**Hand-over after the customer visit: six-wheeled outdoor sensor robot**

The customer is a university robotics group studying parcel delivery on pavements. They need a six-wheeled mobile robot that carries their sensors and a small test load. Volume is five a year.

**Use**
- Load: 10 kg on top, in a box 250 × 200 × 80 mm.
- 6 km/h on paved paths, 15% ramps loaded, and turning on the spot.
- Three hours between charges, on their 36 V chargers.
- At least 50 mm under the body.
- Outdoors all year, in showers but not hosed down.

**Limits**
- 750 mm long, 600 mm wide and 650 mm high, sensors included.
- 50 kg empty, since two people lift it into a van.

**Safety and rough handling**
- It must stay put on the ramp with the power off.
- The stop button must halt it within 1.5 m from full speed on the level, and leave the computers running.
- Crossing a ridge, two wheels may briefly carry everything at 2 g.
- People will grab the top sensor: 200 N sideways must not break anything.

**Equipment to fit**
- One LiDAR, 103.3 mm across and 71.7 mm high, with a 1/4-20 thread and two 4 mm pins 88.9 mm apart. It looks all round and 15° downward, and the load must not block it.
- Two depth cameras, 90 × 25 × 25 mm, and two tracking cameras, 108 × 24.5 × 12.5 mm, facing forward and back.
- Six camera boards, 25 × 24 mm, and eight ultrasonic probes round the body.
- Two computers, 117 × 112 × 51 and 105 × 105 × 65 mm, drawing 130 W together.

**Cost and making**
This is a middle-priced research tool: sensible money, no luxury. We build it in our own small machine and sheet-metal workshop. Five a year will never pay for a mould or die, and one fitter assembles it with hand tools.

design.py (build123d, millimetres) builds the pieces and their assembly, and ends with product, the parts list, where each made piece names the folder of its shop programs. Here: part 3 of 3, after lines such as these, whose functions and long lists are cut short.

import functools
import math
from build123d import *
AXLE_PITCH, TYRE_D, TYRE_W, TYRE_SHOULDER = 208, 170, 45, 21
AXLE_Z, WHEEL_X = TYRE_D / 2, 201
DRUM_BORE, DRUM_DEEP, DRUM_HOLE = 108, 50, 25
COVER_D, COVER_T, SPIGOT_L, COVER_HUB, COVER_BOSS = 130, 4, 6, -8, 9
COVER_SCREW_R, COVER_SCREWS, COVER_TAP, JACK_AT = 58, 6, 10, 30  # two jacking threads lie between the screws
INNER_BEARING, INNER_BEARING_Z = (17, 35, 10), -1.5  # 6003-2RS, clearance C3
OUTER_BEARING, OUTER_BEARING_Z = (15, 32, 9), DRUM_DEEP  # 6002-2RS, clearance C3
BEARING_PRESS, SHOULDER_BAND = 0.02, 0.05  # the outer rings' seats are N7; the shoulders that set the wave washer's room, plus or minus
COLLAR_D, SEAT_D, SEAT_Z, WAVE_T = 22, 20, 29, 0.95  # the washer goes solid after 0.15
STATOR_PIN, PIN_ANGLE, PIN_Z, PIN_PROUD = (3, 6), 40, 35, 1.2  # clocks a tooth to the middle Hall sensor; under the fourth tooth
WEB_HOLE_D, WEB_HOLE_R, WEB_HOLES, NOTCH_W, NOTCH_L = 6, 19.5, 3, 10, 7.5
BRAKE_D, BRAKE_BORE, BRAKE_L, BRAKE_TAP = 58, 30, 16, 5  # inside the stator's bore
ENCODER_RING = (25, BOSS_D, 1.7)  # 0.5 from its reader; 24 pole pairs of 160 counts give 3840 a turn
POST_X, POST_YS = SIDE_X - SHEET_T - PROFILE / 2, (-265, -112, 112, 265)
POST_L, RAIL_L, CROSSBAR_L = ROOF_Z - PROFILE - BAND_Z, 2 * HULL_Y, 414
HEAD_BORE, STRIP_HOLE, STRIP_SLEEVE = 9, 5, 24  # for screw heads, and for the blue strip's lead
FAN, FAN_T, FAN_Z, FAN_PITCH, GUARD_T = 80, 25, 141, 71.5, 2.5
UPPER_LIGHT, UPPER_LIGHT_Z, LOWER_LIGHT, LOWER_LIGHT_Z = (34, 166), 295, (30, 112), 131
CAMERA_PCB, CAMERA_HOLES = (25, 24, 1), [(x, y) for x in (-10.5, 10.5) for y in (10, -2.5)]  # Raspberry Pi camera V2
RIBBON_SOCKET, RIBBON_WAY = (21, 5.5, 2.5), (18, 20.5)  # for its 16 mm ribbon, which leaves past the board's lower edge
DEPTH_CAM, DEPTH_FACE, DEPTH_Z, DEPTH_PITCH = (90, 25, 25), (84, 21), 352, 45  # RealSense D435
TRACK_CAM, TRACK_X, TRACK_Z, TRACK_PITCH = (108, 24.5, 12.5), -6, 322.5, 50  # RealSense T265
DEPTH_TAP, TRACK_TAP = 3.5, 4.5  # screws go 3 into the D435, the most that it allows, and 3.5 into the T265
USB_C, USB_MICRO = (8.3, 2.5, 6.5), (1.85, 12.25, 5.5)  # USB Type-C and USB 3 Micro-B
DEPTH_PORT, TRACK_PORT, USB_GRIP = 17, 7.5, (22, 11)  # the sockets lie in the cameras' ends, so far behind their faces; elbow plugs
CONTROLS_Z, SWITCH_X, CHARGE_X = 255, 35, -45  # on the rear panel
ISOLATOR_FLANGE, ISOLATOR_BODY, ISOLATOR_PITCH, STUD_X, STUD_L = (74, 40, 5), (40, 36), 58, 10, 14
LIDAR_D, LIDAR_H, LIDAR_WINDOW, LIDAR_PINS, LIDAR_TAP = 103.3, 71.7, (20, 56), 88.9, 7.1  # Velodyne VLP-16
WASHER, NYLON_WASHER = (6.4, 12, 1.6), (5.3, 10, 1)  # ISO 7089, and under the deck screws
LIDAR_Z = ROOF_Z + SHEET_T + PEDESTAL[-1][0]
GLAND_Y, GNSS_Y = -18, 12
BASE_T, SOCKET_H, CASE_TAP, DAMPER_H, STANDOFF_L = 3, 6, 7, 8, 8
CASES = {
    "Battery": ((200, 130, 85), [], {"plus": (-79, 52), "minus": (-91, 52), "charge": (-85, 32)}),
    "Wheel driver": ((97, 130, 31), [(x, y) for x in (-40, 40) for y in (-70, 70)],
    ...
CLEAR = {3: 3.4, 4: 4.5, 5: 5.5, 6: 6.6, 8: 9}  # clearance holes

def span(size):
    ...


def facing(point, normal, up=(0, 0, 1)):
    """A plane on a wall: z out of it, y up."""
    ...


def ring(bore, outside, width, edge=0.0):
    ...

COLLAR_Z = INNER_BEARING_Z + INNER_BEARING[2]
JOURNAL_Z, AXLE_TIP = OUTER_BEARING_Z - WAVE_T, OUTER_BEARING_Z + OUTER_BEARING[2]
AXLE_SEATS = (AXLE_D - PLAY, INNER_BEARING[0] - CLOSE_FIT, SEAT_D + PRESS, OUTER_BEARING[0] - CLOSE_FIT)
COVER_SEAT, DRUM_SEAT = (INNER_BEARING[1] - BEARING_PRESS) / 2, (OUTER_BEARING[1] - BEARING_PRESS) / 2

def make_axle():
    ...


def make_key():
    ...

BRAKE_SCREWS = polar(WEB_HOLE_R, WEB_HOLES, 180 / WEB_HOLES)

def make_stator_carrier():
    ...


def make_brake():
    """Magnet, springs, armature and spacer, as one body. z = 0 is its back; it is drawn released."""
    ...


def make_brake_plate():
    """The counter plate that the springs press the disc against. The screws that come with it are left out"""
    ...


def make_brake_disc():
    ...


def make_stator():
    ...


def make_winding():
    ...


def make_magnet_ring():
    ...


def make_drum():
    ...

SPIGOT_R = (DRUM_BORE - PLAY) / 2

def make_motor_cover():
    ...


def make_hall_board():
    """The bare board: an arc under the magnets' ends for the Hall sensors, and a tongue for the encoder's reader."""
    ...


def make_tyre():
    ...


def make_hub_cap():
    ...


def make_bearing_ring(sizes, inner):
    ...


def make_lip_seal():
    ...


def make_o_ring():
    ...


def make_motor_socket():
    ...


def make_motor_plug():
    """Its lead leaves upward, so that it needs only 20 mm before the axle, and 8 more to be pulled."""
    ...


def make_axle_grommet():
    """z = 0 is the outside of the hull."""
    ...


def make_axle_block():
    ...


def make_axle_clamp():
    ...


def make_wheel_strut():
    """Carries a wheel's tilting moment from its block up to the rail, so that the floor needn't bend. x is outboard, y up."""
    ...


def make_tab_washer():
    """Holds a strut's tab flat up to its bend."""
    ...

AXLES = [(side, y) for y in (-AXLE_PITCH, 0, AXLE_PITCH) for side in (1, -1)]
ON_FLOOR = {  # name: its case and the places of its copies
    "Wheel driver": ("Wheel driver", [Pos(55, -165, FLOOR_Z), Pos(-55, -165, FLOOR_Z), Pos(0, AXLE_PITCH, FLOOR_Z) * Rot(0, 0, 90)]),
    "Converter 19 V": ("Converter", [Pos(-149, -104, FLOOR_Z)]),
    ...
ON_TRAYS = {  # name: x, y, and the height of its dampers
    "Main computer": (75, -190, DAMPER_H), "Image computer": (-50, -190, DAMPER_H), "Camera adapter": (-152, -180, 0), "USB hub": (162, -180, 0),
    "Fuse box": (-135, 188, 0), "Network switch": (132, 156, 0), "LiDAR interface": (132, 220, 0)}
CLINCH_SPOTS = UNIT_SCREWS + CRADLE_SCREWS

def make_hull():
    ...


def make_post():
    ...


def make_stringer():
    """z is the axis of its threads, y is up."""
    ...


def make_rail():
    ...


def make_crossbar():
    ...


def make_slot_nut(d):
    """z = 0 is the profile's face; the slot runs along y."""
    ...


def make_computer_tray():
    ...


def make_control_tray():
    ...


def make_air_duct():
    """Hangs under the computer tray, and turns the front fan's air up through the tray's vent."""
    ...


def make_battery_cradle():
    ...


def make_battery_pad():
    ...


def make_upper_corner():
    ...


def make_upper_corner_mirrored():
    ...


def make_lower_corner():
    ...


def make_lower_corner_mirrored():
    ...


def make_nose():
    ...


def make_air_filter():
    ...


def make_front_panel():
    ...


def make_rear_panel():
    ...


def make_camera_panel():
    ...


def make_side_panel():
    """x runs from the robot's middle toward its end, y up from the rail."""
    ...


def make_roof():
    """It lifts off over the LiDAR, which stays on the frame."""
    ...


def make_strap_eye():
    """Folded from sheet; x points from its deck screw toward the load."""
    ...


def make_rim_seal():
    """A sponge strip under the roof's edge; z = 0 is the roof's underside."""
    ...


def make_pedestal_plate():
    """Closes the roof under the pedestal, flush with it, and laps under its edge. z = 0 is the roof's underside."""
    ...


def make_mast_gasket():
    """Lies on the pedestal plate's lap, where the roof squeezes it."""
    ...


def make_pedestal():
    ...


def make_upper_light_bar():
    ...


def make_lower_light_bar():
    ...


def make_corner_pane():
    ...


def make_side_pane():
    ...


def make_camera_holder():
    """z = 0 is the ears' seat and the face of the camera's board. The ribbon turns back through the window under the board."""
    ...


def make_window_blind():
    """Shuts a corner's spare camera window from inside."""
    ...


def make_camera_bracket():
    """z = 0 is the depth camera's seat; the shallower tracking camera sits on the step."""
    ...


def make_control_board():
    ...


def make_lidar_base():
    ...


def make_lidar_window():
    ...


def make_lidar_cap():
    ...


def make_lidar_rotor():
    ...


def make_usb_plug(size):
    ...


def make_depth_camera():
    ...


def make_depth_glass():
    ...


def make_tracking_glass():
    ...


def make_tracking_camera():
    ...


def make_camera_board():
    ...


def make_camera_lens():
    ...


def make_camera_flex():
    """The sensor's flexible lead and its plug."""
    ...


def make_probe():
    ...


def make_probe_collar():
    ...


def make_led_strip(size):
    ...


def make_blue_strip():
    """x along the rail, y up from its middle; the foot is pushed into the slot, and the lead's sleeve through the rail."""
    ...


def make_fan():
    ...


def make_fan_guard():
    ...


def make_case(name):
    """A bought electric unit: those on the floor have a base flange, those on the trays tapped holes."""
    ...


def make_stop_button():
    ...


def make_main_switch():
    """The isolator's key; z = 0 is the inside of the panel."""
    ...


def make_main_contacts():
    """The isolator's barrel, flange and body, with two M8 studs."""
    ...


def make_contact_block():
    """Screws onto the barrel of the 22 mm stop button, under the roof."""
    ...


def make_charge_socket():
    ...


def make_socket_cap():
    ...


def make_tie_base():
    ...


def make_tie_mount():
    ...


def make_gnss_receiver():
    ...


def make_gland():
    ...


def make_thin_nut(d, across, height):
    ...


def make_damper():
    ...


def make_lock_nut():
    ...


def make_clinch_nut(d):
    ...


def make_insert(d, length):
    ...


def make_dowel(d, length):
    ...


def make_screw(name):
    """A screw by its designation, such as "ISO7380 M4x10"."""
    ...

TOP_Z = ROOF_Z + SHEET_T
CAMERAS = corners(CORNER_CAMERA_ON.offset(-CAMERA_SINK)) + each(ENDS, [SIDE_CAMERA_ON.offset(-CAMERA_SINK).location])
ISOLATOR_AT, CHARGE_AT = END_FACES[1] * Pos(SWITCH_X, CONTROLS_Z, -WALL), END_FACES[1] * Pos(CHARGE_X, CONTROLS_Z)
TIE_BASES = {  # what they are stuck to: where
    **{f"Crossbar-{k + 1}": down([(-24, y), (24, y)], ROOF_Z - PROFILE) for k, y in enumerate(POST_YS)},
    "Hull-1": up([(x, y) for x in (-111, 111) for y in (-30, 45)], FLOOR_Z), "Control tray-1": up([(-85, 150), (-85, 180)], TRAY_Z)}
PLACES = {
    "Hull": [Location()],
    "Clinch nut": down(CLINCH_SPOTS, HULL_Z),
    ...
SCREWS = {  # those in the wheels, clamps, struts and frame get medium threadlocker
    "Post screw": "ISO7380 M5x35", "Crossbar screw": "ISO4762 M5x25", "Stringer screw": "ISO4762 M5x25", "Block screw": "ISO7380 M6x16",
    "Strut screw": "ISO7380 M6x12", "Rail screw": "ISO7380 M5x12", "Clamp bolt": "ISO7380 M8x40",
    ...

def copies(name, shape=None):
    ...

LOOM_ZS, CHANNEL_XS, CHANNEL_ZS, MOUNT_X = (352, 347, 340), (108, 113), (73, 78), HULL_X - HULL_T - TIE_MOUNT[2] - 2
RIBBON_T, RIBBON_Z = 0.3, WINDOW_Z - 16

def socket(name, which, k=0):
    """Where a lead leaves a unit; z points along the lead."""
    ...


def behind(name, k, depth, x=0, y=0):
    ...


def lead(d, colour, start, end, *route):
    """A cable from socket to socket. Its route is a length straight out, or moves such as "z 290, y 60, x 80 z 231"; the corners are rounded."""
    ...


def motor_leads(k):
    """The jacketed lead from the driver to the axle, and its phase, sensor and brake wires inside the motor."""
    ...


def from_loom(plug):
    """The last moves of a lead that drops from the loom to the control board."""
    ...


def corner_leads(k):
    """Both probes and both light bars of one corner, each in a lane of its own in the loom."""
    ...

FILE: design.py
def camera_lead(k):
    """The ribbon turns back under the camera's board. Those from the middle and the rear are taped along the posts."""
    (_, height, t), plug = CAMERA_PCB, socket("Camera adapter", (1, 0, 5, 3, 2, 4)[k])
    mouth = CAMERAS[k] * facing((0, -height / 2, -t - RIBBON_SOCKET[2] / 2), (0, -1, 0)).location
    inward = CAMERAS[k] * Pos(0, 0, -(47 if k < 4 else 18))
    along = [f"y 245, x {math.copysign(183, inward.position.X)}"] if k in (2, 3) else []
    return lead(RIBBON_T, "white", mouth, plug, f"z {RIBBON_Z}, x {inward.position.X} y {inward.position.Y}", *along, f"y {plug.position.Y}")


def fan_lead(k):
    plug = socket("Control board", f"fan {k + 1}")
    return lead(2.5, "black", PLACES["Fan"][k] * facing((5.5, FAN / 2, FAN_T / 2), (0, 1, 0)).location, plug, f"z {LOOM_ZS[1]}", from_loom(plug))


def harness():
    fuse, board = functools.partial(socket, "Fuse box"), functools.partial(socket, "Control board")
    pc, gpu, hub, net = (functools.partial(socket, name) for name in ("Main computer", "Image computer", "USB hub", "Network switch"))
    driver, relay = functools.partial(socket, "Wheel driver"), functools.partial(socket, "Contactor")
    usb = lambda name, k: PLACES[name][k] * facing((USB_GRIP[0], 0, -USB_GRIP[1] / 2), (1, 0, 0)).location
    lug_z = -ISOLATOR_BODY[1] - STUD_L / 2
    lug_in, lug_out = (ISOLATOR_AT * facing(*lug).location for lug in (((STUD_X + 4, 0, lug_z), (1, 0, 0)), ((-STUD_X, 4, lug_z), (0, 1, 0))))
    (top, _, under), (inner, outer), (low, high) = LOOM_ZS, CHANNEL_XS, CHANNEL_ZS
    return [
        # 36 V
        lead(6.5, "red", socket("Battery", "plus"), lug_in, f"z 220, y 200, y {lug_in.position.Y} z {CONTROLS_Z}"),
        lead(6.5, "red", lug_out, fuse("plus"), "z 283"),
        lead(6.5, "black", socket("Battery", "minus"), fuse("minus"), "z 220, y 256, z 266"),
        lead(6.5, "red", fuse("drive"), relay("in"), "z 268, y 70, z 150"),
        lead(4.2, "red", relay("out") * Pos(-2.5, -2.5), driver("plus", 0), f"z 140, x {-outer} y 80, z {low}, y -173, z 140"),
        lead(4.2, "red", relay("out") * Pos(2.5, -2.5), driver("plus", 1), f"z 140, x {-inner} y 88, z {low}, y -173, z 120"),
        lead(4.2, "red", relay("out") * Pos(0, 2.5), driver("plus", 2), "z 140, y 155, x 8"),
        lead(4.2, "black", fuse("return 1"), driver("minus", 2), "z 262, y 84, z 160, x -8"),
        lead(4.2, "black", fuse("return 2"), driver("minus", 0), f"z 262, y 65, z 200, x {-outer} z 160, z {high}, y -157, z 140"),
        lead(4.2, "black", fuse("return 3"), driver("minus", 1), f"z 262, y 65, z 200, x {-inner} z 160, z {high}, y -157, z 120"),
        *[lead(3, colour, socket("Brake chopper", pole), driver(pole, 2) * Pos(-3.8, 0), "z 116") for pole, colour in (("plus", "red"), ("minus", "black"))],
        lead(4, "red", fuse("19 V"), socket("Converter 19 V", "in"), "z 277"),
        lead(4, "red", fuse("12 V"), socket("Converter 12 V", "in"), f"z 284, y 112, x {MOUNT_X}, z 122"),
        lead(4, "red", fuse("5 V"), socket("Converter 5 V", "in"), f"z 272, y -107, z 176, x {MOUNT_X}, z 122"),
        lead(3, "red", fuse("sense"), board("sense"), "z 258"),
        # charging
        lead(4, "red", behind("Charge socket", 0, 14, 2), fuse("charge in"), "y 280, z 298, y 240, x -109"),
        lead(4, "red", fuse("charge out"), socket("Battery", "charge"), "z 291, y 32"),
        lead(2.5, "grey", behind("Charge socket", 0, 14, -4), board("charger"), "y 270, x 64 y 240"),
        # 19 V, 12 V and 5 V
        lead(4, "orange", socket("Converter 19 V", "out 1"), pc("power"), f"z 112, x {-MOUNT_X} y -113 z 132, z 183, x 123"),
        lead(4, "orange", socket("Converter 19 V", "out 2"), gpu("power"), "z 150, x -15, y -118 z 175"),
        lead(4, "yellow", socket("Converter 12 V", "out 3"), board("supply"), "z 170, y 103, z 250, x 64"),
        lead(3, "yellow", board("switch"), net("power"), "z 262, x 120 y 158"),
        lead(3, "yellow", board("lidar"), socket("LiDAR interface", "power"), "z 262"),
        lead(3, "yellow", socket("Converter 5 V", "out"), hub("power"), "z 165, x 162 y -98, z 255"),
        # stop circuit and brakes; the stop button's lead hangs in a loop, and is unplugged once the roof is raised
        lead(4, "orange", board("stop"), behind("Stop contacts", 0, 34), "z 340, x -100, z 308"),
        lead(4, "orange", board("coil"), relay("coil"), "z 240, y 100, z 180, x -149"),
        lead(3.5, "orange", board("brakes"), driver("brake in", 2), "z 247, y 92, z 150, y 232"),
        lead(3.5, "orange", driver("brake out", 2), driver("brake in", 0), f"z 116, x {inner}, z {low}, y -143, z 116"),
        lead(3.5, "orange", driver("brake out", 0), driver("brake in", 1), "z 128, x -5, y -143"),
        # RS-485 chain
        lead(3, "violet", board("bus"), driver("bus in", 2), "z 236, y 108, z 170, y 232"),
        lead(3, "violet", driver("bus out", 2), driver("bus in", 0), f"z 125, x {outer}, z {low}, y -157, z 125"),
        lead(3, "violet", driver("bus out", 0), driver("bus in", 1), "z 120"),
        # USB, Ethernet and the LiDAR's lead
        lead(4, "grey", board("usb"), pc("board"), f"z 290, x 32 z 320, z {top}, y -111, z 300, x 46 z 270"),
        lead(4, "grey", usb("USB plug", 0), pc("depth 1"), "y -111, z 300, x 65 z 270"),
        lead(4, "grey", usb("USB plug", 1), pc("depth 2"), "y 245, x 27, y -111"),
        lead(4, "grey", usb("Micro USB plug", 0), hub("track 1"), "y -202"),
        lead(4, "grey", usb("Micro USB plug", 1), hub("track 2"), f"y 240, x 37, z {top}, y -150, z 315"),
        lead(3, "grey", behind("GNSS receiver", 0, 12), hub("gnss"), f"z {top}, x -26, y -224, z 315"),
        lead(4, "grey", hub("up"), pc("hub"), "z 262, y -111, x 88"),
        lead(4, "white", socket("Camera adapter", "out"), gpu("cameras"), "z 255, y -100"),
        lead(5, "blue", net("main"), pc("net"), f"z {under}, x 38, y -104, x 105"),
        lead(5, "blue", net("image"), gpu("net"), f"z 310, y 105, x -33, z {top}, y -111, z 300, x -45 z 270"),
        lead(5, "blue", socket("LiDAR interface", "net"), net("lidar"), "z 275"),
        lead(6, "black", behind("LiDAR base", 0, 0, y=GLAND_Y), socket("LiDAR interface", "sensor"), f"z {under}, y 234"),
        # fans, blue strips, corners, cameras and motors
        *[fan_lead(k) for k in (0, 1)],
        *[lead(2.5, "black", behind("Blue strip", k, STRIP_SLEEVE), plug := board(f"strip {k + 1}"), 16, f"z 232, y 118, x {plug.position.X}") for k in (0, 1)],
        *[cable for k in range(4) for cable in corner_leads(k)],
        *[camera_lead(k) for k in range(6)],
        *[cable for k in range(6) for cable in motor_leads(k)],
    ]


# ---------------------------------------------------------------- pieces, joins and order of assembly
BLACK, ANODISED, SILVER = "#17171a paint", "black anodised aluminium", "#b9b9cf paint"
ALU, SHEET_ALU = "aluminium 6061-T6", "aluminium 5052-H32"
MADE = {  # material and finish
    "Hull": ("mild steel S235", BLACK), "Axle block": (ALU, "aluminium"), "Axle clamp": ("mild steel S235", "zinc steel"),
    "Axle": ("stainless steel 420", "steel"), "Stator carrier": (ALU, "aluminium"), "Drum": (ALU, BLACK), "Motor cover": (ALU, BLACK),
    "Strap eye": ("stainless steel 304", "steel"),
    "Hub cap": (SHEET_ALU, "#e2e2ec paint"), "Hall board": ("FR4", "green plastic"), "Control board": ("FR4", "green plastic"),
    **dict.fromkeys(["Rail", "Post", "Crossbar", "Stringer"], ("aluminium 6063-T6", ANODISED)),
    **dict.fromkeys(["Corner pane", "Side pane"], ("acrylic", "clear")), "Tab washer": (SHEET_ALU, "aluminium"),
    **dict.fromkeys(["Wheel strut", "Computer tray", "Control tray", "Battery cradle"], (SHEET_ALU, "aluminium")), "Camera bracket": (ALU, "aluminium"),
    **dict.fromkeys(["Side panel", "Roof"], (SHEET_ALU, BLACK)), **dict.fromkeys(["Battery pad", "Air filter", "Mast gasket"], ("foam", "#050505 plastic")),
    **dict.fromkeys(["Upper corner", "Upper corner mirrored", "Lower corner", "Lower corner mirrored", "Nose", "Front panel", "Rear panel",
                     "Camera panel", "Pedestal", "Pedestal plate"], ("PA12", BLACK)),
    **dict.fromkeys(["Camera holder", "Window blind", "Air duct"], ("PA12", "#050505 plastic")),
    **dict.fromkeys(["Upper light bar", "Lower light bar"], ("acrylic", "#ffffff plastic")),
    **dict.fromkeys(["Upper tail bar", "Lower tail bar"], ("acrylic", "#d01818 plastic")),
}
ON_SHOW = ["Side screw", "End screw", "Holder screw", "Blind screw", "Roof screw", "Cover screw", "Post screw", "Wall screw", "Deck screw", "Strap screw", "Isolator screw"]


def thread(male, d, pitch, spot, z):
    return {"male": male, "d": d, "pitch": pitch, "from": [*spot, z[0]], "to": [*spot, z[1]]}


def bearing_seat(register, seat, shoulder, mouth):
    """The limits of a seat and its shoulder, from the joint face and the register of drum and cover; mouth is the way along z that the seat opens."""
    return {"datums": [[COVER_SCREW_R, CLEAR[4], 0], [0, register, SPIGOT_L - 1]],
            "features": [{"at": [0, seat, shoulder + 4 * mouth], "size": "JS7"}, {"at": [0, seat - 1, shoulder], "place": SHOULDER_BAND}]}


def bought(name, finish, grams, material=None, threads=()):
    return {"bought": name, "finish": finish, "grams": grams, **({"material": material} if material else {}), **({"threads": list(threads)} if threads else {})}


def on_tray(name, title, finish, grams):
    return {name: bought(title, finish, grams, threads=[thread(False, 3, 0.5, spot, (0, CASE_TAP)) for spot in CASES[name][1]])}


MOTOR = "frameless outer-rotor motor 108 x 28, 27 slots, 30 poles, 36 V 250 W, 5 N m rated, 13 N m peak"
LIDAR = "LiDAR Velodyne VLP-16 with its spindle motor, 12 V 8 W"
DEPTH, TRACKING, PI_CAMERA = "depth camera RealSense D435, USB 5 V", "tracking camera RealSense T265, USB 5 V", "camera module 8 MP, 62.2 degrees, 3.3 V"
PROBE, STOP, ISOLATOR = "sealed ultrasonic range sensor 5 V with rubber collar", "emergency stop button 22 mm, latching, 2 NC", "battery isolator switch with key and two M8 studs, 48 V 100 A"
BRAKE = "spring-applied brake 58 x 16, 2 N m, released by 12 V 5 W"
BOUGHT = {
    **{name: {"bought": size, "finish": "blackened steel" if name in ON_SHOW else "zinc steel"} for name, size in SCREWS.items()},
    "Clinch nut": {"bought": "CLINCH M4"}, "Standoff": {"bought": "STANDOFF M3x8"}, "Dowel": {"bought": "ISO2338 4x12"}, "LiDAR washer": {"bought": "ISO7089 M6"},
    "Insert M3": {"bought": "INSERT M3x5"}, "Insert M4": {"bought": "INSERT M4x6"}, "Pedestal insert": {"bought": "INSERT M4x8"},
    "Gland": {"bought": "GLAND M12", "finish": "black plastic"}, "Plate nut": {"bought": "ISO4035 M12x1.5"}, "O-ring": {"bought": "ORING 104x1.5"},
    **{f"{where} bearing {which} ring": {"bought": f"BEARING {size}"} for where, size in (("Inboard", 6003), ("Outboard", 6002)) for which in ("inner", "outer")},
    "Slot nut": bought("spring-ball slot nut M3, slot 6", "zinc steel", 2, "steel", [thread(False, 3, 0.5, (0, 0), (-0.4, -5.5))]),
    "Strut nut": bought("spring-ball slot nut M5, slot 6", "zinc steel", 2, "steel", [thread(False, 5, 0.8, (0, 0), (-0.4, -5.5))]),
    "Deck nut": bought("spring-ball slot nut M5, slot 6", "zinc steel", 2, "steel", [thread(False, 5, 0.8, (0, 0), (-0.4, -5.5))]),
    "Deck washer": {"bought": "NYLON M5", "finish": "black plastic"}, "Duct nut": {"bought": "CLINCH M3"}, "Corner insert": {"bought": "INSERT M5x8"},
    "Isolator nut": {"bought": "ISO7040 M5"}, "Stator pin": bought("slotted pin ISO 8752 3x6", "steel", 0.2, "spring steel"),
    "Brake": bought(BRAKE, "zinc steel", 145, threads=[thread(False, 3, 0.5, spot, (0, BRAKE_TAP)) for spot in BRAKE_SCREWS]),
    "Brake plate": bought(BRAKE, "zinc steel", 25), "Brake disc": bought("friction disc 54 x 3 with hexagon bore 38", "#4a4038 plastic", 10),
    "Axle grommet": bought("grommet 16 x 22 for 2 mm sheet", "black rubber", 2, "rubber EPDM"),
    "Rim seal": bought("self-adhesive EPDM sponge strip 4 x 3", "#050505 plastic", 4, "foam"),
    "Tie base": bought("self-adhesive base for cable ties, 19 x 19", "black plastic", 1, "PA6"),
    "Tie mount": bought("mount for cable ties with brass thread M4", "black plastic", 2, threads=[thread(False, 4, 0.7, (0, 0), (0, 5))]),
    "Key": bought("parallel key DIN 6885 A 6x6x12", "steel", 3, "steel"),
    "Wave washer": bought("nested wave spring washer 15.5 x 19.4, 4 turns of 0.2, 3 waves, free height 1.8", "steel", 0.7, "spring steel"),
    "Lip seal": bought("shaft seal DIN 3760 AS 17x28x5, with dust lip", "black rubber", 4, "rubber NBR"),
    "Tyre": bought("solid tyre 170 x 45 with inner bead", "#151517 rubber", 490, "rubber NR"),
    "Stator": bought(MOTOR, "steel", 445), "Winding": bought(MOTOR, "copper", 320), "Magnet ring": bought(MOTOR, "steel", 440),
    "Encoder ring": bought("magnetic encoder ring, 24 pole pairs", "#4a3a32 plastic", 8),
    "Motor socket": bought("sealed motor socket, 3 power pins 20 A and 9 signal pins", "black plastic", 5),
    "Motor plug": bought("sealed elbow motor plug, 3 power pins 20 A and 9 signal pins, moulded onto its lead", "black plastic", 8),
    "Brake chopper": bought("brake chopper with its resistor, on at 42.5 V, 150 W, 1200 W peak, with 15 A fuse and 120 C thermal cut-out", "aluminium", 230),
    "Wheel driver": bought("dual hub motor driver 24-48 V, 2 x 15 A, 30 A peak, RS-485, two brake outputs", "#2b2f36 paint", 430),
    "Converter 19 V": bought("DC-DC converter 36 V to 19 V 10 A", "aluminium", 270),
    "Converter 12 V": bought("DC-DC converter 36 V to 12 V 10 A", "aluminium", 270),
    "Converter 5 V": bought("DC-DC converter 36 V to 5 V 5 A", "aluminium", 60),
    "Contactor": bought("DC contactor 48 V 100 A, coil 12 V 4 W, with auxiliary contact and precharge resistor", "#3a3a3e plastic", 200),
    "Battery": bought("lithium-ion battery pack 10S5P 36 V 900 Wh, 90 A, of 21700 cells rated 25 A, with 100 A fuse, protection board, thermistor and a diode in its charge port", "#1f5fb0 plastic", 4200),
    **on_tray("Main computer", "mini PC Intel NUC, 32 GB, 19 V 90 W", "#55585e paint", 600),
    **on_tray("Image computer", "computer Jetson AGX Xavier, 19 V 40 W", "#26282b paint", 660),
    **on_tray("Camera adapter", "six-channel CSI to USB 3 camera bridge with JPEG encoders, 5 V", "#2d6a3e plastic", 60),
    **on_tray("USB hub", "powered USB 3 hub 5 V", "#3a3a3e paint", 90),
    **on_tray("Fuse box", "fuse box with negative bus, 58 V: MIDI 80 A; blades 10 A, 7.5 A, 2 A, 1 A, and 5 A on a way of its own", "#30302f plastic", 220),
    **on_tray("Network switch", "gigabit Ethernet switch 12 V 3 W", "#2c4f7c paint", 160),
    **on_tray("LiDAR interface", "LiDAR interface box 12 V", "#3a3a3e plastic", 110),
    "Damper": bought("vibration mount 8 x 8, steel stud and nut M3", "black rubber", 2,
                     threads=[thread(True, 3, 0.5, (0, 0), (DAMPER_H, DAMPER_H + 6)), thread(False, 3, 0.5, (0, 0), (0, 4.5))]),
    "Fan": bought("fan 80 x 25, 12 V 4 W, 22 l/s", "black plastic", 80), "Fan guard": bought("finger guard 80 x 80", "black plastic", 9, "ABS"),
    "Upper LED strip": bought("LED strip 12 V 2 W, 156 mm", "white plastic", 4), "Lower LED strip": bought("LED strip 12 V 1.3 W, 100 mm", "white plastic", 3),
    "Blue strip": bought("blue LED strip in silicone for slot 6, 12 V 4 W, 550 mm", "#8080ff plastic", 35, "silicone"),
    "Depth camera": bought(DEPTH, "#c8c8cc paint", 70, threads=[thread(False, 3, 0.5, (x, 0), (-DEPTH_CAM[2], DEPTH_TAP - DEPTH_CAM[2])) for x in span(DEPTH_PITCH)]),

    "Tracking camera": bought(TRACKING, "#d8d8da paint", 53, threads=[thread(False, 3, 0.5, (x, 0), (-TRACK_CAM[2], TRACK_TAP - TRACK_CAM[2])) for x in span(TRACK_PITCH)]),
    "USB plug": bought("USB Type-C elbow plug, moulded onto its lead", "black plastic", 3),
    "Micro USB plug": bought("USB 3 Micro-B elbow plug, moulded onto its lead", "black plastic", 4),
    "Depth camera glass": bought(DEPTH, "#343436 plastic", 2), "Tracking camera glass": bought(TRACKING, "#18181a plastic", 2),
    "Perimeter camera": bought(PI_CAMERA, "#3f6f48 plastic", 2), "Camera lens": bought(PI_CAMERA, "#58585a plastic", 0.8),
    "Camera flex": bought(PI_CAMERA, "#3a3a3c plastic", 0.2),
    "Ultrasonic probe": bought(PROBE, "#303033 paint", 12), "Probe collar": bought(PROBE, "#2a2a2d rubber", 3, "rubber EPDM"),
    "Stop button": bought(STOP, "red plastic", 25, threads=[thread(True, 22, 1.5, (0, 0), (0, -14))]),
    "Main switch": bought(ISOLATOR, "red plastic", 8), "Main contacts": bought(ISOLATOR, "black plastic", 110),
    "Stop contacts": bought("contact block for a 22 mm stop button, 2 NC 6 A", "yellow plastic", 30, threads=[thread(False, 22, 1.5, (0, 0), (0, -12))]),
    "Socket cap": bought("tethered cap for a GX16 socket", "black rubber", 2, "rubber EPDM"),
    "Charge socket": bought("charge socket GX16, 3 female contacts, 7 A", "chrome", 12, threads=[thread(True, 16, 1, (0, 0), (0, -14))]),
    "Socket nut": bought("panel nut M16x1", "chrome", 2, "brass", [thread(False, 16, 1, (0, 0), (0, 3))]),
    "GNSS receiver": bought("GNSS receiver with antenna, stud mount, USB 5 V", "black plastic", 35, threads=[thread(True, 12, 1.5, (0, 0), (0, -12))]),
    "LiDAR base": bought(LIDAR, SILVER, 330, threads=[thread(False, 6.35, 1.27, (0, 0), (0, LIDAR_TAP))]),
    "LiDAR rotor": bought(LIDAR, "#3a3a3e paint", 370), "LiDAR window": bought(LIDAR, "#06160a plastic", 40), "LiDAR cap": bought(LIDAR, SILVER, 90),
    "LiDAR screw": bought("socket cap screw 1/4-20 x 7/8", "steel", 8, "stainless steel 304", [thread(True, 6.35, 1.27, (0, 0), (0, -22.2))]),
}


def one(name, k=0):
    return f"{name}-{k + 1}"


def share(k, of, count, first=0):
    """The k-th of so many equal shares of count copies."""
    return range(first + k * count // of, first + (k + 1) * count // of)


def put(name, which=None, way=1, travel=40):
    """Steps that bring copies in: along their own z (1 or -1), or from a direction."""
    steps = {}
    for k in range(len(PLACES[name])) if which is None else which:
        side = Plane(PLACES[name][k]).z_dir * way if way in (1, -1) else Vector(way)
        steps.setdefault(tuple(round(v, 4) + 0.0 for v in side), []).append(one(name, k))
    return [{"put": names, "from": list(side), "travel": travel} for side, names in steps.items()]


def together(names, k, way=1, travel=40):
    """The parts of one bought unit."""
    return [{**put(names[0], [k], way, travel)[0], "put": [one(name, k) for name in names]}]


def first(*names):
    return [{"put": list(names)}]


def aside(name, steps, way, travel):
    """A group that is built on the bench, then fitted."""
    return [{"group": name, "steps": steps}, {"put": [f"@{name}"], "from": [round(v, 4) for v in way], "travel": travel}]


def block_steps(k):
    return aside(f"block {k + 1}", [*first(one("Axle block", k)), *put("Wheel strut", [k], -1), *put("Strut screw", share(k, 6, 12))], (0, 0, 1), 160)


def wheel_steps(k):
    side, six = AXLES[k][0], share(k, 6, 6 * COVER_SCREWS)
    cover = [*first(one("Motor cover", k)), *put("Lip seal", [k]), *together(["Inboard bearing inner ring", "Inboard bearing outer ring"], k),
             *put("Encoder ring", [k]), *put("O-ring", [k])]
    drum = [*first(one("Drum", k)), *together(["Outboard bearing inner ring", "Outboard bearing outer ring"], k, -1, 70), *put("Magnet ring", [k], -1, 60),
            *put("Tyre", [k], 1, 70)]
    carrier = [*first(one("Stator carrier", k)), *put("Stator pin", [k], 1, 10)]
    brake = [*first(one("Brake", k)), *put("Brake disc", [k]), *put("Brake plate", [k])]
    # The drum goes on along a mandrel in the axle's tip, which carries its bearing before the magnets reach the stator; so the hub cap comes last.
    motor = [*first(one("Axle", k)), *put("Key", [k], (0, 0, 1)), *aside(f"carrier {k + 1}", carrier, (side, 0, 0), 50), *together(["Stator", "Winding"], k, 1, 50),
             *aside(f"brake {k + 1}", brake, (side, 0, 0), 40), *put("Brake screw", share(k, 6, 6 * WEB_HOLES), 1, 35),
             *put("Hall board", [k], 1, 80), *put("Hall board screw", share(k, 6, 12), 1, 15), *put("Motor socket", [k], -1), *put("Wave washer", [k]),
             *aside(f"cover {k + 1}", cover, (-side, 0, 0), 90), *aside(f"drum {k + 1}", drum, (side, 0, 0), 70), *put("Cover screw", six), *put("Hub cap", [k])]
    return aside(f"wheel {k + 1}", motor, (side, 0, 0), 75)


def corner_name(level, k):
    return one(f"{level} corner{' mirrored' * (k % 2)}", k // 2)


def bar_name(level, k):
    return f"{level} {'light' if k < 2 else 'tail'} bar", k % 2


def light_steps(level, k):
    bar, n = bar_name(level, k)
    return put(f"{level} LED strip", [k]) + put(bar, [n])


def lower_inserts(end, piece):
    """The two inserts in the lugs of a lower corner (0, 1) or the nose (2), and the two in its top."""
    return [*share(3 * end + piece, 6, 12), *share(3 * end + piece, 6, 12, 12)]


def lower_end_steps(end):
    way = (0, 2 * end - 1, 0)
    nose = [*first(one("Nose", end)), *put("Insert M4", lower_inserts(end, 2), 1, 15), *put("Air filter", [end]), *put("Fan", [end], 1 - 2 * end),
            *put("Fan guard", [end]), *put("Fan screw", share(end, 2, 8))]
    steps = aside(f"nose {end + 1}", nose, way, 40)
    for k in share(end, 2, 4):
        steps += aside(f"lower corner {k + 1}", [*first(corner_name("Lower", k)), *put("Insert M4", lower_inserts(end, k % 2), 1, 15), *light_steps("Lower", k)], way, 40)
    return steps


def camera_steps(k):
    on_holder = [*first(one("Camera holder", k)), *together(["Perimeter camera", "Camera lens", "Camera flex"], k), *put("Camera screw", share(k, 6, 24))]
    return aside(f"camera {k + 1}", on_holder, -Plane(CAMERAS[k]).z_dir, 40) + put("Holder screw", share(k, 6, 12))


END_PANELS = [one("Front panel"), one("Rear panel")]


def upper_end_steps(end):
    way = (0, 2 * end - 1, 0)
    rig = [*first(one("Camera bracket", end)), *together(["Depth camera", "Depth camera glass"], end), *together(["Tracking camera", "Tracking camera glass"], end),
           *put("Depth camera screw", share(end, 2, 4)), *put("Tracking camera screw", share(end, 2, 4)), *put("USB plug", [end], -1), *put("Micro USB plug", [end], -1)]
    panel = [*first(END_PANELS[end]), *put("Insert M3", share(end, 2, 12)), *aside(f"camera rig {end + 1}", rig, -Vector(way), 50), *put("Bracket screw", share(end, 2, 8))]
    if end:
        panel += [*put("Main contacts", way=-1), *put("Isolator screw"), *put("Isolator nut"), *put("Main switch"),
                  *put("Charge socket"), *put("Socket nut"), *put("Socket cap")]
    steps = aside(f"end panel {end + 1}", panel, way, 70)
    for k in share(end, 2, 4):
        corner = [*first(corner_name("Upper", k)), *put("Insert M3", share(k, 4, 8, 12)), *put("Corner insert", [k]), *light_steps("Upper", k),
                  *put("Window blind", [k], -1, 15), *put("Blind screw", share(k, 4, 8)), *camera_steps(k), *put("Corner pane", [k]),
                  *[step for n in share(k, 4, 8) for step in together(["Ultrasonic probe", "Probe collar"], n)]]
        steps += aside(f"upper corner {k + 1}", corner, way, 70)
    return steps


def assembly_order():
    above, tray_units = (0, 0, 1), list(ON_TRAYS)
    damped = [step for k, name in enumerate(tray_units[:2]) for step in aside(name.lower(), first(one(name)) + put("Damper", share(k, 2, 8), -1), above, 40)]
    computers = [*first(one("Computer tray")), *put("Duct nut"), *damped, *put("Computer screw"), *[step for name in tray_units[2:4] for step in put(name)],
                 *put("Case screw", range(4)), *put("Air duct", way=-1), *put("Duct screw")]
    controls = [*first(one("Control tray")), *put("Standoff", way=-1), *put("Control board"), *put("Board screw"),
                *[step for name in tray_units[4:] for step in put(name)], *put("Case screw", range(4, 10)), *put("Tie base", (12, 13))]
    plate = [*first(one("Pedestal plate")), *put("Gland"), *put("GNSS receiver"), *put("Plate nut"), *put("Mast gasket")]
    mast = [*first(one("Pedestal")), *put("Pedestal insert"), *put("Dowel"), *together(["LiDAR base", "LiDAR rotor", "LiDAR window", "LiDAR cap"], 0),
            *put("LiDAR washer", travel=150), *put("LiDAR screw", travel=150)]
    top_frame = [*first(one("Crossbar", 1)), *put("Stringer", way=(0, 1, 0)), *put("Crossbar", [2], (0, 1, 0)), *put("Stringer screw"), *put("Tie base", range(2, 6)),
                 *aside("plate", plate, above, 40), *aside("mast", mast, above, 40), *put("Pedestal screw")]
    roof = [*first(one("Roof")), *put("Rim seal", way=-1), *put("Stop button"), *put("Stop contacts", way=-1)]
    return [
        *first(one("Hull")), *put("Clinch nut"), *put("Axle grommet"), *put("Tie base", range(8, 12)),
        *put("Rail", way=above), *put("Slot nut", range(24, 36), (0, 1, 0), RAIL_L),
        *put("Strut nut", None, (0, 1, 0), RAIL_L), *put("Post", way=above), *put("Post screw"), *put("Slot nut", range(24), above, POST_L),
        *[step for k in range(6) for step in block_steps(k)], *put("Block screw"),
        *[step for k in range(6) for step in wheel_steps(k)], *put("Axle clamp", travel=130), *put("Clamp bolt"), *put("Tab washer"), *put("Rail screw"),
        *[step for name in ON_FLOOR for step in put(name, travel=160)], *put("Unit screw"), *put("Tie mount", None, above, 80), *put("Wall screw"),
        *put("Battery pad", travel=160), *put("Battery", travel=160), *put("Battery cradle", travel=160), *put("Cradle screw"), *put("Motor plug", way=-1, travel=10),
        *lower_end_steps(0), *lower_end_steps(1), *put("Lug screw"),
        *aside("computers", computers, above, 180), *aside("controls", controls, above, 180), *put("Tray screw"),
        *upper_end_steps(0), *upper_end_steps(1), *put("End screw"), *put("Foot screw"), *put("Corner screw"),
        *[step for k in (0, 1) for step in aside(f"flank {k + 1}", first(one("Camera panel", k)) + camera_steps(4 + k) + put("Side pane", [k]), above, 170)], *put("Panel screw"),
        *aside("top frame", top_frame, above, 40),
        *[step for k in (0, 3) for step in aside(f"crossbar {k + 1}", first(one("Crossbar", k)) + put("Tie base", share(k, 4, 8)), above, 40)],
        *put("Deck nut", (0, 2, 4), (-1, 0, 0)), *put("Deck nut", (1, 3, 5), (1, 0, 0)), *put("Crossbar screw"),
        *put("Side panel", [0, 1], (1, 0, 0)), *put("Side panel", [2, 3], (-1, 0, 0)), *put("Side screw"), *put("Blue strip"),
        *aside("roof", roof, above, 260), *put("Roof screw"), *put("Deck washer"), *put("Deck screw"),
        *put("Strap eye"), *put("Strap screw"),
    ]


# The tyre is stretched on dry, its bead in the drum's groove, and is levered off when worn. The cap is bonded all round, and so seals the drum's middle.
# Bearings' outer rings and the carrier are pressed with retaining compound; only the press is listed
WHEEL_JOINS = [
    ("Stator carrier", "Axle", "press"), ("Key", "Axle", "press"), ("Stator", "Stator carrier", "glue"), ("Motor socket", "Axle", "glue"),
    ("Stator pin", "Stator carrier", "press"), ("Motor plug", "Motor socket", "press"), ("Inboard bearing outer ring", "Motor cover", "press"),
    ("Outboard bearing outer ring", "Drum", "press"), ("Lip seal", "Motor cover", "press"), ("Encoder ring", "Motor cover", "glue"),
    ("Magnet ring", "Drum", "glue"), ("Tyre", "Drum", "press"), ("Hub cap", "Drum", "glue")]


def all_joins():
    # Filters, pad, gaskets, panes, light bars and LED strips are held by adhesive tape, and are peeled off to be changed
    lower = [name for end in (0, 1) for name in (corner_name("Lower", 2 * end), corner_name("Lower", 2 * end + 1), one("Nose", end))]
    return [
        *[[one(a, k), one(b, k), how] for k in range(6) for a, b, how in WHEEL_JOINS],
        *[[one("Clinch nut", k), one("Hull"), "press"] for k in range(len(CLINCH_SPOTS))],
        *[[one("Standoff", k), one("Control tray"), "press"] for k in range(4)],
        *[[one("Insert M4", k), lower[k % 12 // 2], "press"] for k in range(24)],
        *[[one("Insert M3", k), END_PANELS[k // 6] if k < 12 else corner_name("Upper", (k - 12) // 2), "press"] for k in range(20)],
        *[[one("Pedestal insert", k), one("Pedestal"), "press"] for k in range(4)],
        *[[one("Dowel", k), one("Pedestal"), "glue"] for k in range(2)],
        *[[one("Probe collar", k), corner_name("Upper", k // 2), "press"] for k in range(8)],
        *[[name, corner_name(level, k), "glue"] for level in ("Upper", "Lower") for k in range(4) for name in (one(f"{level} LED strip", k), one(*bar_name(level, k)))],
        *[[one(a, k), one(b, k), "glue"] for k in (0, 1) for a, b in (("Air filter", "Nose"), ("Blue strip", "Rail"))],
        *[[one(a, k), one(b, k), "press"] for k in (0, 1) for a, b in (("USB plug", "Depth camera"), ("Micro USB plug", "Tracking camera"))],
        *[[one("Axle grommet", k), one("Hull"), "press"] for k in range(6)],
        *[[one("Duct nut", k), one("Computer tray"), "press"] for k in range(2)],
        *[[one(name, k), corner_name("Upper", k), how] for k in range(4) for name, how in (("Corner insert", "press"), ("Corner pane", "glue"))],
        *[[one("Side pane", k), one("Camera panel", k), "glue"] for k in range(2)],
        *[[one("Tie base", k), on, "glue"] for k, on in enumerate(on for on, places in TIE_BASES.items() for _ in places)],
        [one("Rim seal"), one("Roof"), "glue"], [one("Mast gasket"), one("Pedestal plate"), "glue"], [one("Socket cap"), one("Charge socket"), "press"],
        [one("Battery pad"), one("Hull"), "glue"],
    ]


TURNING = ["Drum", "Magnet ring", "Brake disc", "Motor cover", "Tyre", "Hub cap", "Lip seal", "O-ring", "Encoder ring", "Inboard bearing outer ring", "Outboard bearing outer ring"]
WHEEL_NAMES = [f"{axle} {side} wheel" for axle in ("front", "middle", "rear") for side in ("left", "right")]
PAYLOAD = 10

if __name__ == "__main__":
    assembly = Compound(children=[
        *copies("Hull", make_hull()),  # Hull
        *copies("Clinch nut", make_clinch_nut(4)),  # Clinch nut
        *copies("Axle grommet", make_axle_grommet()),  # Axle grommet
        *copies("Tie mount", make_tie_mount()),  # Tie mount
        *copies("Wall screw"),  # Wall screw
        *copies("Tie base", make_tie_base()),  # Tie base
        *copies("Rail", make_rail()),  # Rail
        *copies("Post", make_post()),  # Post
        *copies("Crossbar", make_crossbar()),  # Crossbar
        *copies("Stringer", make_stringer()),  # Stringer
        *copies("Slot nut", make_slot_nut(3)),  # Slot nut
        *copies("Post screw"),  # Post screw
        *copies("Crossbar screw"),  # Crossbar screw
        *copies("Stringer screw"),  # Stringer screw
        *copies("Axle block", make_axle_block()),  # Axle block
        *copies("Block screw"),  # Block screw
        *copies("Wheel strut", make_wheel_strut()),  # Wheel strut
        *copies("Strut screw"),  # Strut screw
        *copies("Strut nut", make_slot_nut(5)),  # Strut nut
        *copies("Tab washer", make_tab_washer()),  # Tab washer
        *copies("Rail screw"),  # Rail screw
        *copies("Axle clamp", make_axle_clamp()),  # Axle clamp
        *copies("Clamp bolt"),  # Clamp bolt
        *copies("Axle", make_axle()),  # Axle
        *copies("Key", make_key()),  # Key
        *copies("Motor socket", make_motor_socket()),  # Motor socket
        *copies("Motor plug", make_motor_plug()),  # Motor plug
        *copies("Stator carrier", make_stator_carrier()),  # Stator carrier
        *copies("Stator pin", ring(STATOR_PIN[0] - 1.2, *STATOR_PIN, 0.2)),  # Stator pin
        *copies("Stator", make_stator()),  # Stator
        *copies("Winding", make_winding()),  # Winding
        *copies("Brake", make_brake()),  # Brake
        *copies("Brake disc", make_brake_disc()),  # Brake disc
        *copies("Brake plate", make_brake_plate()),  # Brake plate
        *copies("Brake screw"),  # Brake screw
        *copies("Hall board", make_hall_board()),  # Hall board
        *copies("Hall board screw"),  # Hall board screw
        *copies("Wave washer", ring(OUTER_BEARING[0] + 0.5, SEAT_D - 0.6, WAVE_T)),  # Wave washer
        *copies("Inboard bearing inner ring", make_bearing_ring(INNER_BEARING, True)),  # Inboard bearing inner ring
        *copies("Inboard bearing outer ring", make_bearing_ring(INNER_BEARING, False)),  # Inboard bearing outer ring
        *copies("Outboard bearing inner ring", make_bearing_ring(OUTER_BEARING, True)),  # Outboard bearing inner ring
        *copies("Outboard bearing outer ring", make_bearing_ring(OUTER_BEARING, False)),  # Outboard bearing outer ring
        *copies("Motor cover", make_motor_cover()),  # Motor cover
        *copies("Lip seal", make_lip_seal()),  # Lip seal
        *copies("O-ring", make_o_ring()),  # O-ring
        *copies("Encoder ring", ring(*ENCODER_RING)),  # Encoder ring
        *copies("Drum", make_drum()),  # Drum
        *copies("Magnet ring", make_magnet_ring()),  # Magnet ring
        *copies("Cover screw"),  # Cover screw
        *copies("Tyre", make_tyre()),  # Tyre
        *copies("Hub cap", make_hub_cap()),  # Hub cap
        *copies("Wheel driver", make_case("Wheel driver")),  # Wheel driver
        *copies("Converter 19 V", make_case("Converter")),  # Converter 19 V
        *copies("Converter 12 V", make_case("Converter")),  # Converter 12 V
        *copies("Converter 5 V", make_case("Small converter")),  # Converter 5 V
        *copies("Contactor", make_case("Contactor")),  # Contactor
        *copies("Brake chopper", make_case("Brake chopper")),  # Brake chopper
        *copies("Unit screw"),  # Unit screw
        *copies("Battery pad", make_battery_pad()),  # Battery pad
        *copies("Battery", make_case("Battery")),  # Battery
        *copies("Battery cradle", make_battery_cradle()),  # Battery cradle
        *copies("Cradle screw"),  # Cradle screw
        *copies("Lower corner", make_lower_corner()),  # Lower corner
        *copies("Lower corner mirrored", make_lower_corner_mirrored()),  # Lower corner mirrored
        *copies("Nose", make_nose()),  # Nose
        *copies("Insert M4", make_insert(4, 6)),  # Insert M4
        *copies("Lug screw"),  # Lug screw
        *copies("Air filter", make_air_filter()),  # Air filter
        *copies("Fan", make_fan()),  # Fan
        *copies("Fan guard", make_fan_guard()),  # Fan guard
        *copies("Fan screw"),  # Fan screw
        *copies("Lower LED strip", make_led_strip(LOWER_LIGHT)),  # Lower LED strip
        *copies("Lower light bar", make_lower_light_bar()),  # Lower light bar
        *copies("Lower tail bar", make_lower_light_bar()),  # Lower tail bar
        *copies("Computer tray", make_computer_tray()),  # Computer tray
        *copies("Control tray", make_control_tray()),  # Control tray
        *copies("Tray screw"),  # Tray screw
        *copies("Air duct", make_air_duct()),  # Air duct
        *copies("Duct nut", make_clinch_nut(3)),  # Duct nut
        *copies("Duct screw"),  # Duct screw
        *copies("Damper", make_damper()),  # Damper
        *copies("Main computer", make_case("Main computer")),  # Main computer
        *copies("Image computer", make_case("Image computer")),  # Image computer
        *copies("Computer screw"),  # Computer screw
        *copies("Camera adapter", make_case("Camera adapter")),  # Camera adapter
        *copies("USB hub", make_case("USB hub")),  # USB hub
        *copies("Fuse box", make_case("Fuse box")),  # Fuse box
        *copies("Network switch", make_case("Network switch")),  # Network switch
        *copies("LiDAR interface", make_case("LiDAR interface")),  # LiDAR interface
        *copies("Case screw"),  # Case screw
        *copies("Standoff", ring(3, 4.2, STANDOFF_L)),  # Standoff
        *copies("Control board", make_control_board()),  # Control board
        *copies("Board screw"),  # Board screw
        *copies("Front panel", make_front_panel()),  # Front panel
        *copies("Rear panel", make_rear_panel()),  # Rear panel
        *copies("Camera bracket", make_camera_bracket()),  # Camera bracket
        *copies("Depth camera", make_depth_camera()),  # Depth camera
        *copies("Depth camera glass", make_depth_glass()),  # Depth camera glass
        *copies("Tracking camera", make_tracking_camera()),  # Tracking camera
        *copies("Tracking camera glass", make_tracking_glass()),  # Tracking camera glass
        *copies("Depth camera screw"),  # Depth camera screw
        *copies("Tracking camera screw"),  # Tracking camera screw
        *copies("USB plug", make_usb_plug(USB_C)),  # USB plug
        *copies("Micro USB plug", make_usb_plug(USB_MICRO)),  # Micro USB plug
        *copies("Bracket screw"),  # Bracket screw
        *copies("Stop button", make_stop_button()),  # Stop button
        *copies("Stop contacts", make_contact_block()),  # Stop contacts
        *copies("Main switch", make_main_switch()),  # Main switch
        *copies("Main contacts", make_main_contacts()),  # Main contacts
        *copies("Isolator screw"),  # Isolator screw
        *copies("Isolator nut", make_lock_nut()),  # Isolator nut
        *copies("Charge socket", make_charge_socket()),  # Charge socket
        *copies("Socket nut", make_thin_nut(16, 19, 3)),  # Socket nut
        *copies("Socket cap", make_socket_cap()),  # Socket cap
        *copies("Upper corner", make_upper_corner()),  # Upper corner
        *copies("Upper corner mirrored", make_upper_corner_mirrored()),  # Upper corner mirrored
        *copies("Insert M3", make_insert(3, 5)),  # Insert M3
        *copies("End screw"),  # End screw
        *copies("Corner insert", make_insert(5, 8)),  # Corner insert
        *copies("Corner screw"),  # Corner screw
        *copies("Foot screw"),  # Foot screw
        *copies("Upper LED strip", make_led_strip(UPPER_LIGHT)),  # Upper LED strip
        *copies("Upper light bar", make_upper_light_bar()),  # Upper light bar
        *copies("Upper tail bar", make_upper_light_bar()),  # Upper tail bar
        *copies("Ultrasonic probe", make_probe()),  # Ultrasonic probe
        *copies("Probe collar", make_probe_collar()),  # Probe collar
        *copies("Window blind", make_window_blind()),  # Window blind
        *copies("Blind screw"),  # Blind screw
        *copies("Camera holder", make_camera_holder()),  # Camera holder
        *copies("Perimeter camera", make_camera_board()),  # Perimeter camera
        *copies("Camera lens", make_camera_lens()),  # Camera lens
        *copies("Camera flex", make_camera_flex()),  # Camera flex
        *copies("Camera screw"),  # Camera screw
        *copies("Holder screw"),  # Holder screw
        *copies("Corner pane", make_corner_pane()),  # Corner pane
        *copies("Side pane", make_side_pane()),  # Side pane
        *copies("Camera panel", make_camera_panel()),  # Camera panel
        *copies("Panel screw"),  # Panel screw
        *copies("Side panel", make_side_panel()),  # Side panel
        *copies("Side screw"),  # Side screw
        *copies("Blue strip", make_blue_strip()),  # Blue strip
        *copies("Roof", make_roof()),  # Roof
        *copies("Roof screw"),  # Roof screw
        *copies("Rim seal", make_rim_seal()),  # Rim seal
        *copies("Deck nut", make_slot_nut(5)),  # Deck nut
        *copies("Deck washer", ring(*NYLON_WASHER)),  # Deck washer
        *copies("Deck screw"),  # Deck screw
        *copies("Strap eye", make_strap_eye()),  # Strap eye
        *copies("Strap screw"),  # Strap screw
        *copies("Pedestal plate", make_pedestal_plate()),  # Pedestal plate
        *copies("Mast gasket", make_mast_gasket()),  # Mast gasket
        *copies("Gland", make_gland()),  # Gland
        *copies("GNSS receiver", make_gnss_receiver()),  # GNSS receiver
        *copies("Plate nut", make_thin_nut(12, 18, 6)),  # Plate nut
        *copies("Pedestal", make_pedestal()),  # Pedestal
        *copies("Pedestal insert", make_insert(4, 8)),  # Pedestal insert
        *copies("Pedestal screw"),  # Pedestal screw
        *copies("Dowel", make_dowel(4, 12)),  # Dowel
        *copies("LiDAR base", make_lidar_base()),  # LiDAR base
        *copies("LiDAR rotor", make_lidar_rotor()),  # LiDAR rotor
        *copies("LiDAR window", make_lidar_window()),  # LiDAR window
        *copies("LiDAR cap", make_lidar_cap()),  # LiDAR cap
        *copies("LiDAR washer", ring(*WASHER)),  # LiDAR washer
        *copies("LiDAR screw", make_screw("ISO4762 6.35x22.2")),  # LiDAR screw
    ])

    product = {
        "name": "Six-wheeled delivery robot with LiDAR and cameras",
        "yearly": 5,
        "pieces": {**{name: {"folder": name.lower().replace("tail", "light").replace(" ", "_"), "material": material, "finish": finish}
                      for name, (material, finish) in MADE.items()}, **BOUGHT},
        "bodies": {"chassis": [one("Hull")], "lidar rotor": [one("LiDAR rotor")],
                   **{wheel: [one(name, k) for name in TURNING] + [one("Cover screw", n) for n in share(k, 6, 6 * COVER_SCREWS)] for k, wheel in enumerate(WHEEL_NAMES)}},
        "joins": all_joins(),
        "tolerances": {
            "Drum": bearing_seat(DRUM_BORE / 2, DRUM_SEAT, AXLE_TIP, -1),
            "Motor cover": bearing_seat(SPIGOT_R, COVER_SEAT, INNER_BEARING_Z, 1),
            "Axle": {"datums": [[0, AXLE_SEATS[1] / 2 + 1, COLLAR_Z], [0, AXLE_SEATS[1] / 2, 0]],
                     "features": [{"at": [0, AXLE_SEATS[3] / 2 + 1, JOURNAL_Z], "place": SHOULDER_BAND}]}},
        "joints": [*[{"name": wheel, "type": "hinge", "on": "chassis", "moves": wheel, "at": [side * (WHEEL_X + TYRE_W / 2), y, AXLE_Z], "axis": [1, 0, 0]}
                     for wheel, (side, y) in zip(WHEEL_NAMES, AXLES)],
                   {"name": "lidar", "type": "hinge", "on": "chassis", "moves": "lidar rotor", "at": [0, 0, LIDAR_Z + LIDAR_H / 2], "axis": [0, 0, 1]}],
        # From 6 km/h they stop it in 0.7 m on the level, and in 1.5 m down the ramp.
        "drives": [*[{"joint": wheel, "by": [one("Stator", k), one("Magnet ring", k)], "rated": 5, "peak": 13, "speed": 1140, "brake": True}
                     for k, wheel in enumerate(WHEEL_NAMES)],
                   {"joint": "lidar", "by": [one("LiDAR base"), one("LiDAR rotor")], "rated": 0.02, "peak": 0.05, "speed": 7200}],
        "rolls": {"along": [0, -1, 0], "wheels": [[wheel, one("Tyre", k)] for k, wheel in enumerate(WHEEL_NAMES)]},
        # the straps are left out
        "tools": [{"on": one("Roof"), "at": [0, (POST_YS[2] + POST_YS[3]) / 2, TOP_Z], "payload_kg": PAYLOAD}],
        "carries": [{"on": [one("Crossbar", 2), one("Crossbar", 3)], "newtons": 10 * PAYLOAD}],
        # 36 V: battery (90 A, 100 A fuse), isolator (100 A), fuse box, in 10 mm2 silicone wire. It carries 27 A rated and 78 A peak, 6 A of them for the converters.
        # 36 V drives, MIDI 80 A: contactor (100 A), then 6 mm2 to each of three dual drivers (2 x 15 A, 30 A peak), and 1.5 mm2 on to the brake chopper.
        #   A motor's phases carry 7 A rated and 19 A peak. The drivers are set to draw at most 24 A each from the battery: 21 A rated and 72 A peak in all.
        #   The chopper burns what braking returns above 42.5 V, when the pack is full or the contactor is open: 115 W down the ramp.
        #   Its own fuse guards its wires, and its cut-out its resistor.
        #   Left driver: front and middle left wheel. Right driver: front and middle right wheel. Rear driver: both rear wheels.
        #   Each wheel's lead holds three phases of 1.5 mm2, two wires to its brake, and 5 V, ground, three Hall and two encoder wires to its Hall board.
        # 19 V 10 A converter, 10 A fuse: main computer (4.7 A) and image computer (2.1 A, which feeds the camera adapter and its six cameras over USB).
        # 12 V 10 A converter, 7.5 A fuse: control board (6.5 A), where every branch has a resettable fuse of its own.
        #   It switches six brakes (2.5 A to release, then a third by PWM), the contactor's coil (0.3 A), eight light bars (1.1 A) and two blue strips (0.7 A).
        #   It feeds both fans (0.7 A), the LiDAR's interface (0.7 A) and the network switch (0.3 A), and makes 5 V for the eight ultrasonic probes, which it reads.
        # 5 V 5 A converter, 2 A fuse: USB hub, for both tracking cameras and the GNSS receiver. The depth cameras plug into the main computer.
        # Charging, 42 V 4 A: socket, 5 A fuse, and the pack's charge port, whose diode keeps the socket dead. The plug bridges the third contact to ground,
        #   and the board then keeps the contactor open and the brakes shut. It also senses the battery's voltage, through a 1 A fuse.
        # Stop: one closed contact of the button feeds the contactor's coil, the other the brakes, through the drivers' brake terminals; the computers stay on.
        #   The board reads both, and the contactor's auxiliary contact. If they disagree, or the main computer falls silent, it drops coil and brakes.
        # Data: USB from the main computer to the control board, RS-485 from there through the three drivers; Ethernet to LiDAR and image computer.
        #   Both ports of the control board have a TVS array. Its plugs for supply, stop button, brakes, coil, battery sense and charger each fit one socket only.
        # Battery, drive, chopper and phase wires are single; every other lead holds both poles.
        # The ties, and plugs other than those at the motors and the end cameras, are left out
        "cables": harness(),
        "order": assembly_order(),
        "show": [{"light": True, "move": {"lidar": 720}, "seconds": 1, "steady": True},
                 {"move": {"roll": 800, "lidar": 2520}, "seconds": 2.5},
                 {"move": {"roll": 0, "lidar": 4320}, "seconds": 2.5}],
        # The motors are sealed. Roof, mast, windows and axle holes have seals and the floor has drains; the body is showerproof, and has no IP number.
        "spec": {"grams": 45600, "size": [674, 532, 589], "volts": 36, "watts": 750, "run_hours": 3,
                 "loads": [{"on": one("Axle", 2), "newtons": 550, "way": [0, 0, 1], "at": [WHEEL_X + TYRE_W / 2, 0, AXLE_Z]},  # over a ridge, at 2 g
                           {"on": one("LiDAR cap"), "newtons": 200, "way": [1, 0, 0]}]},
    }
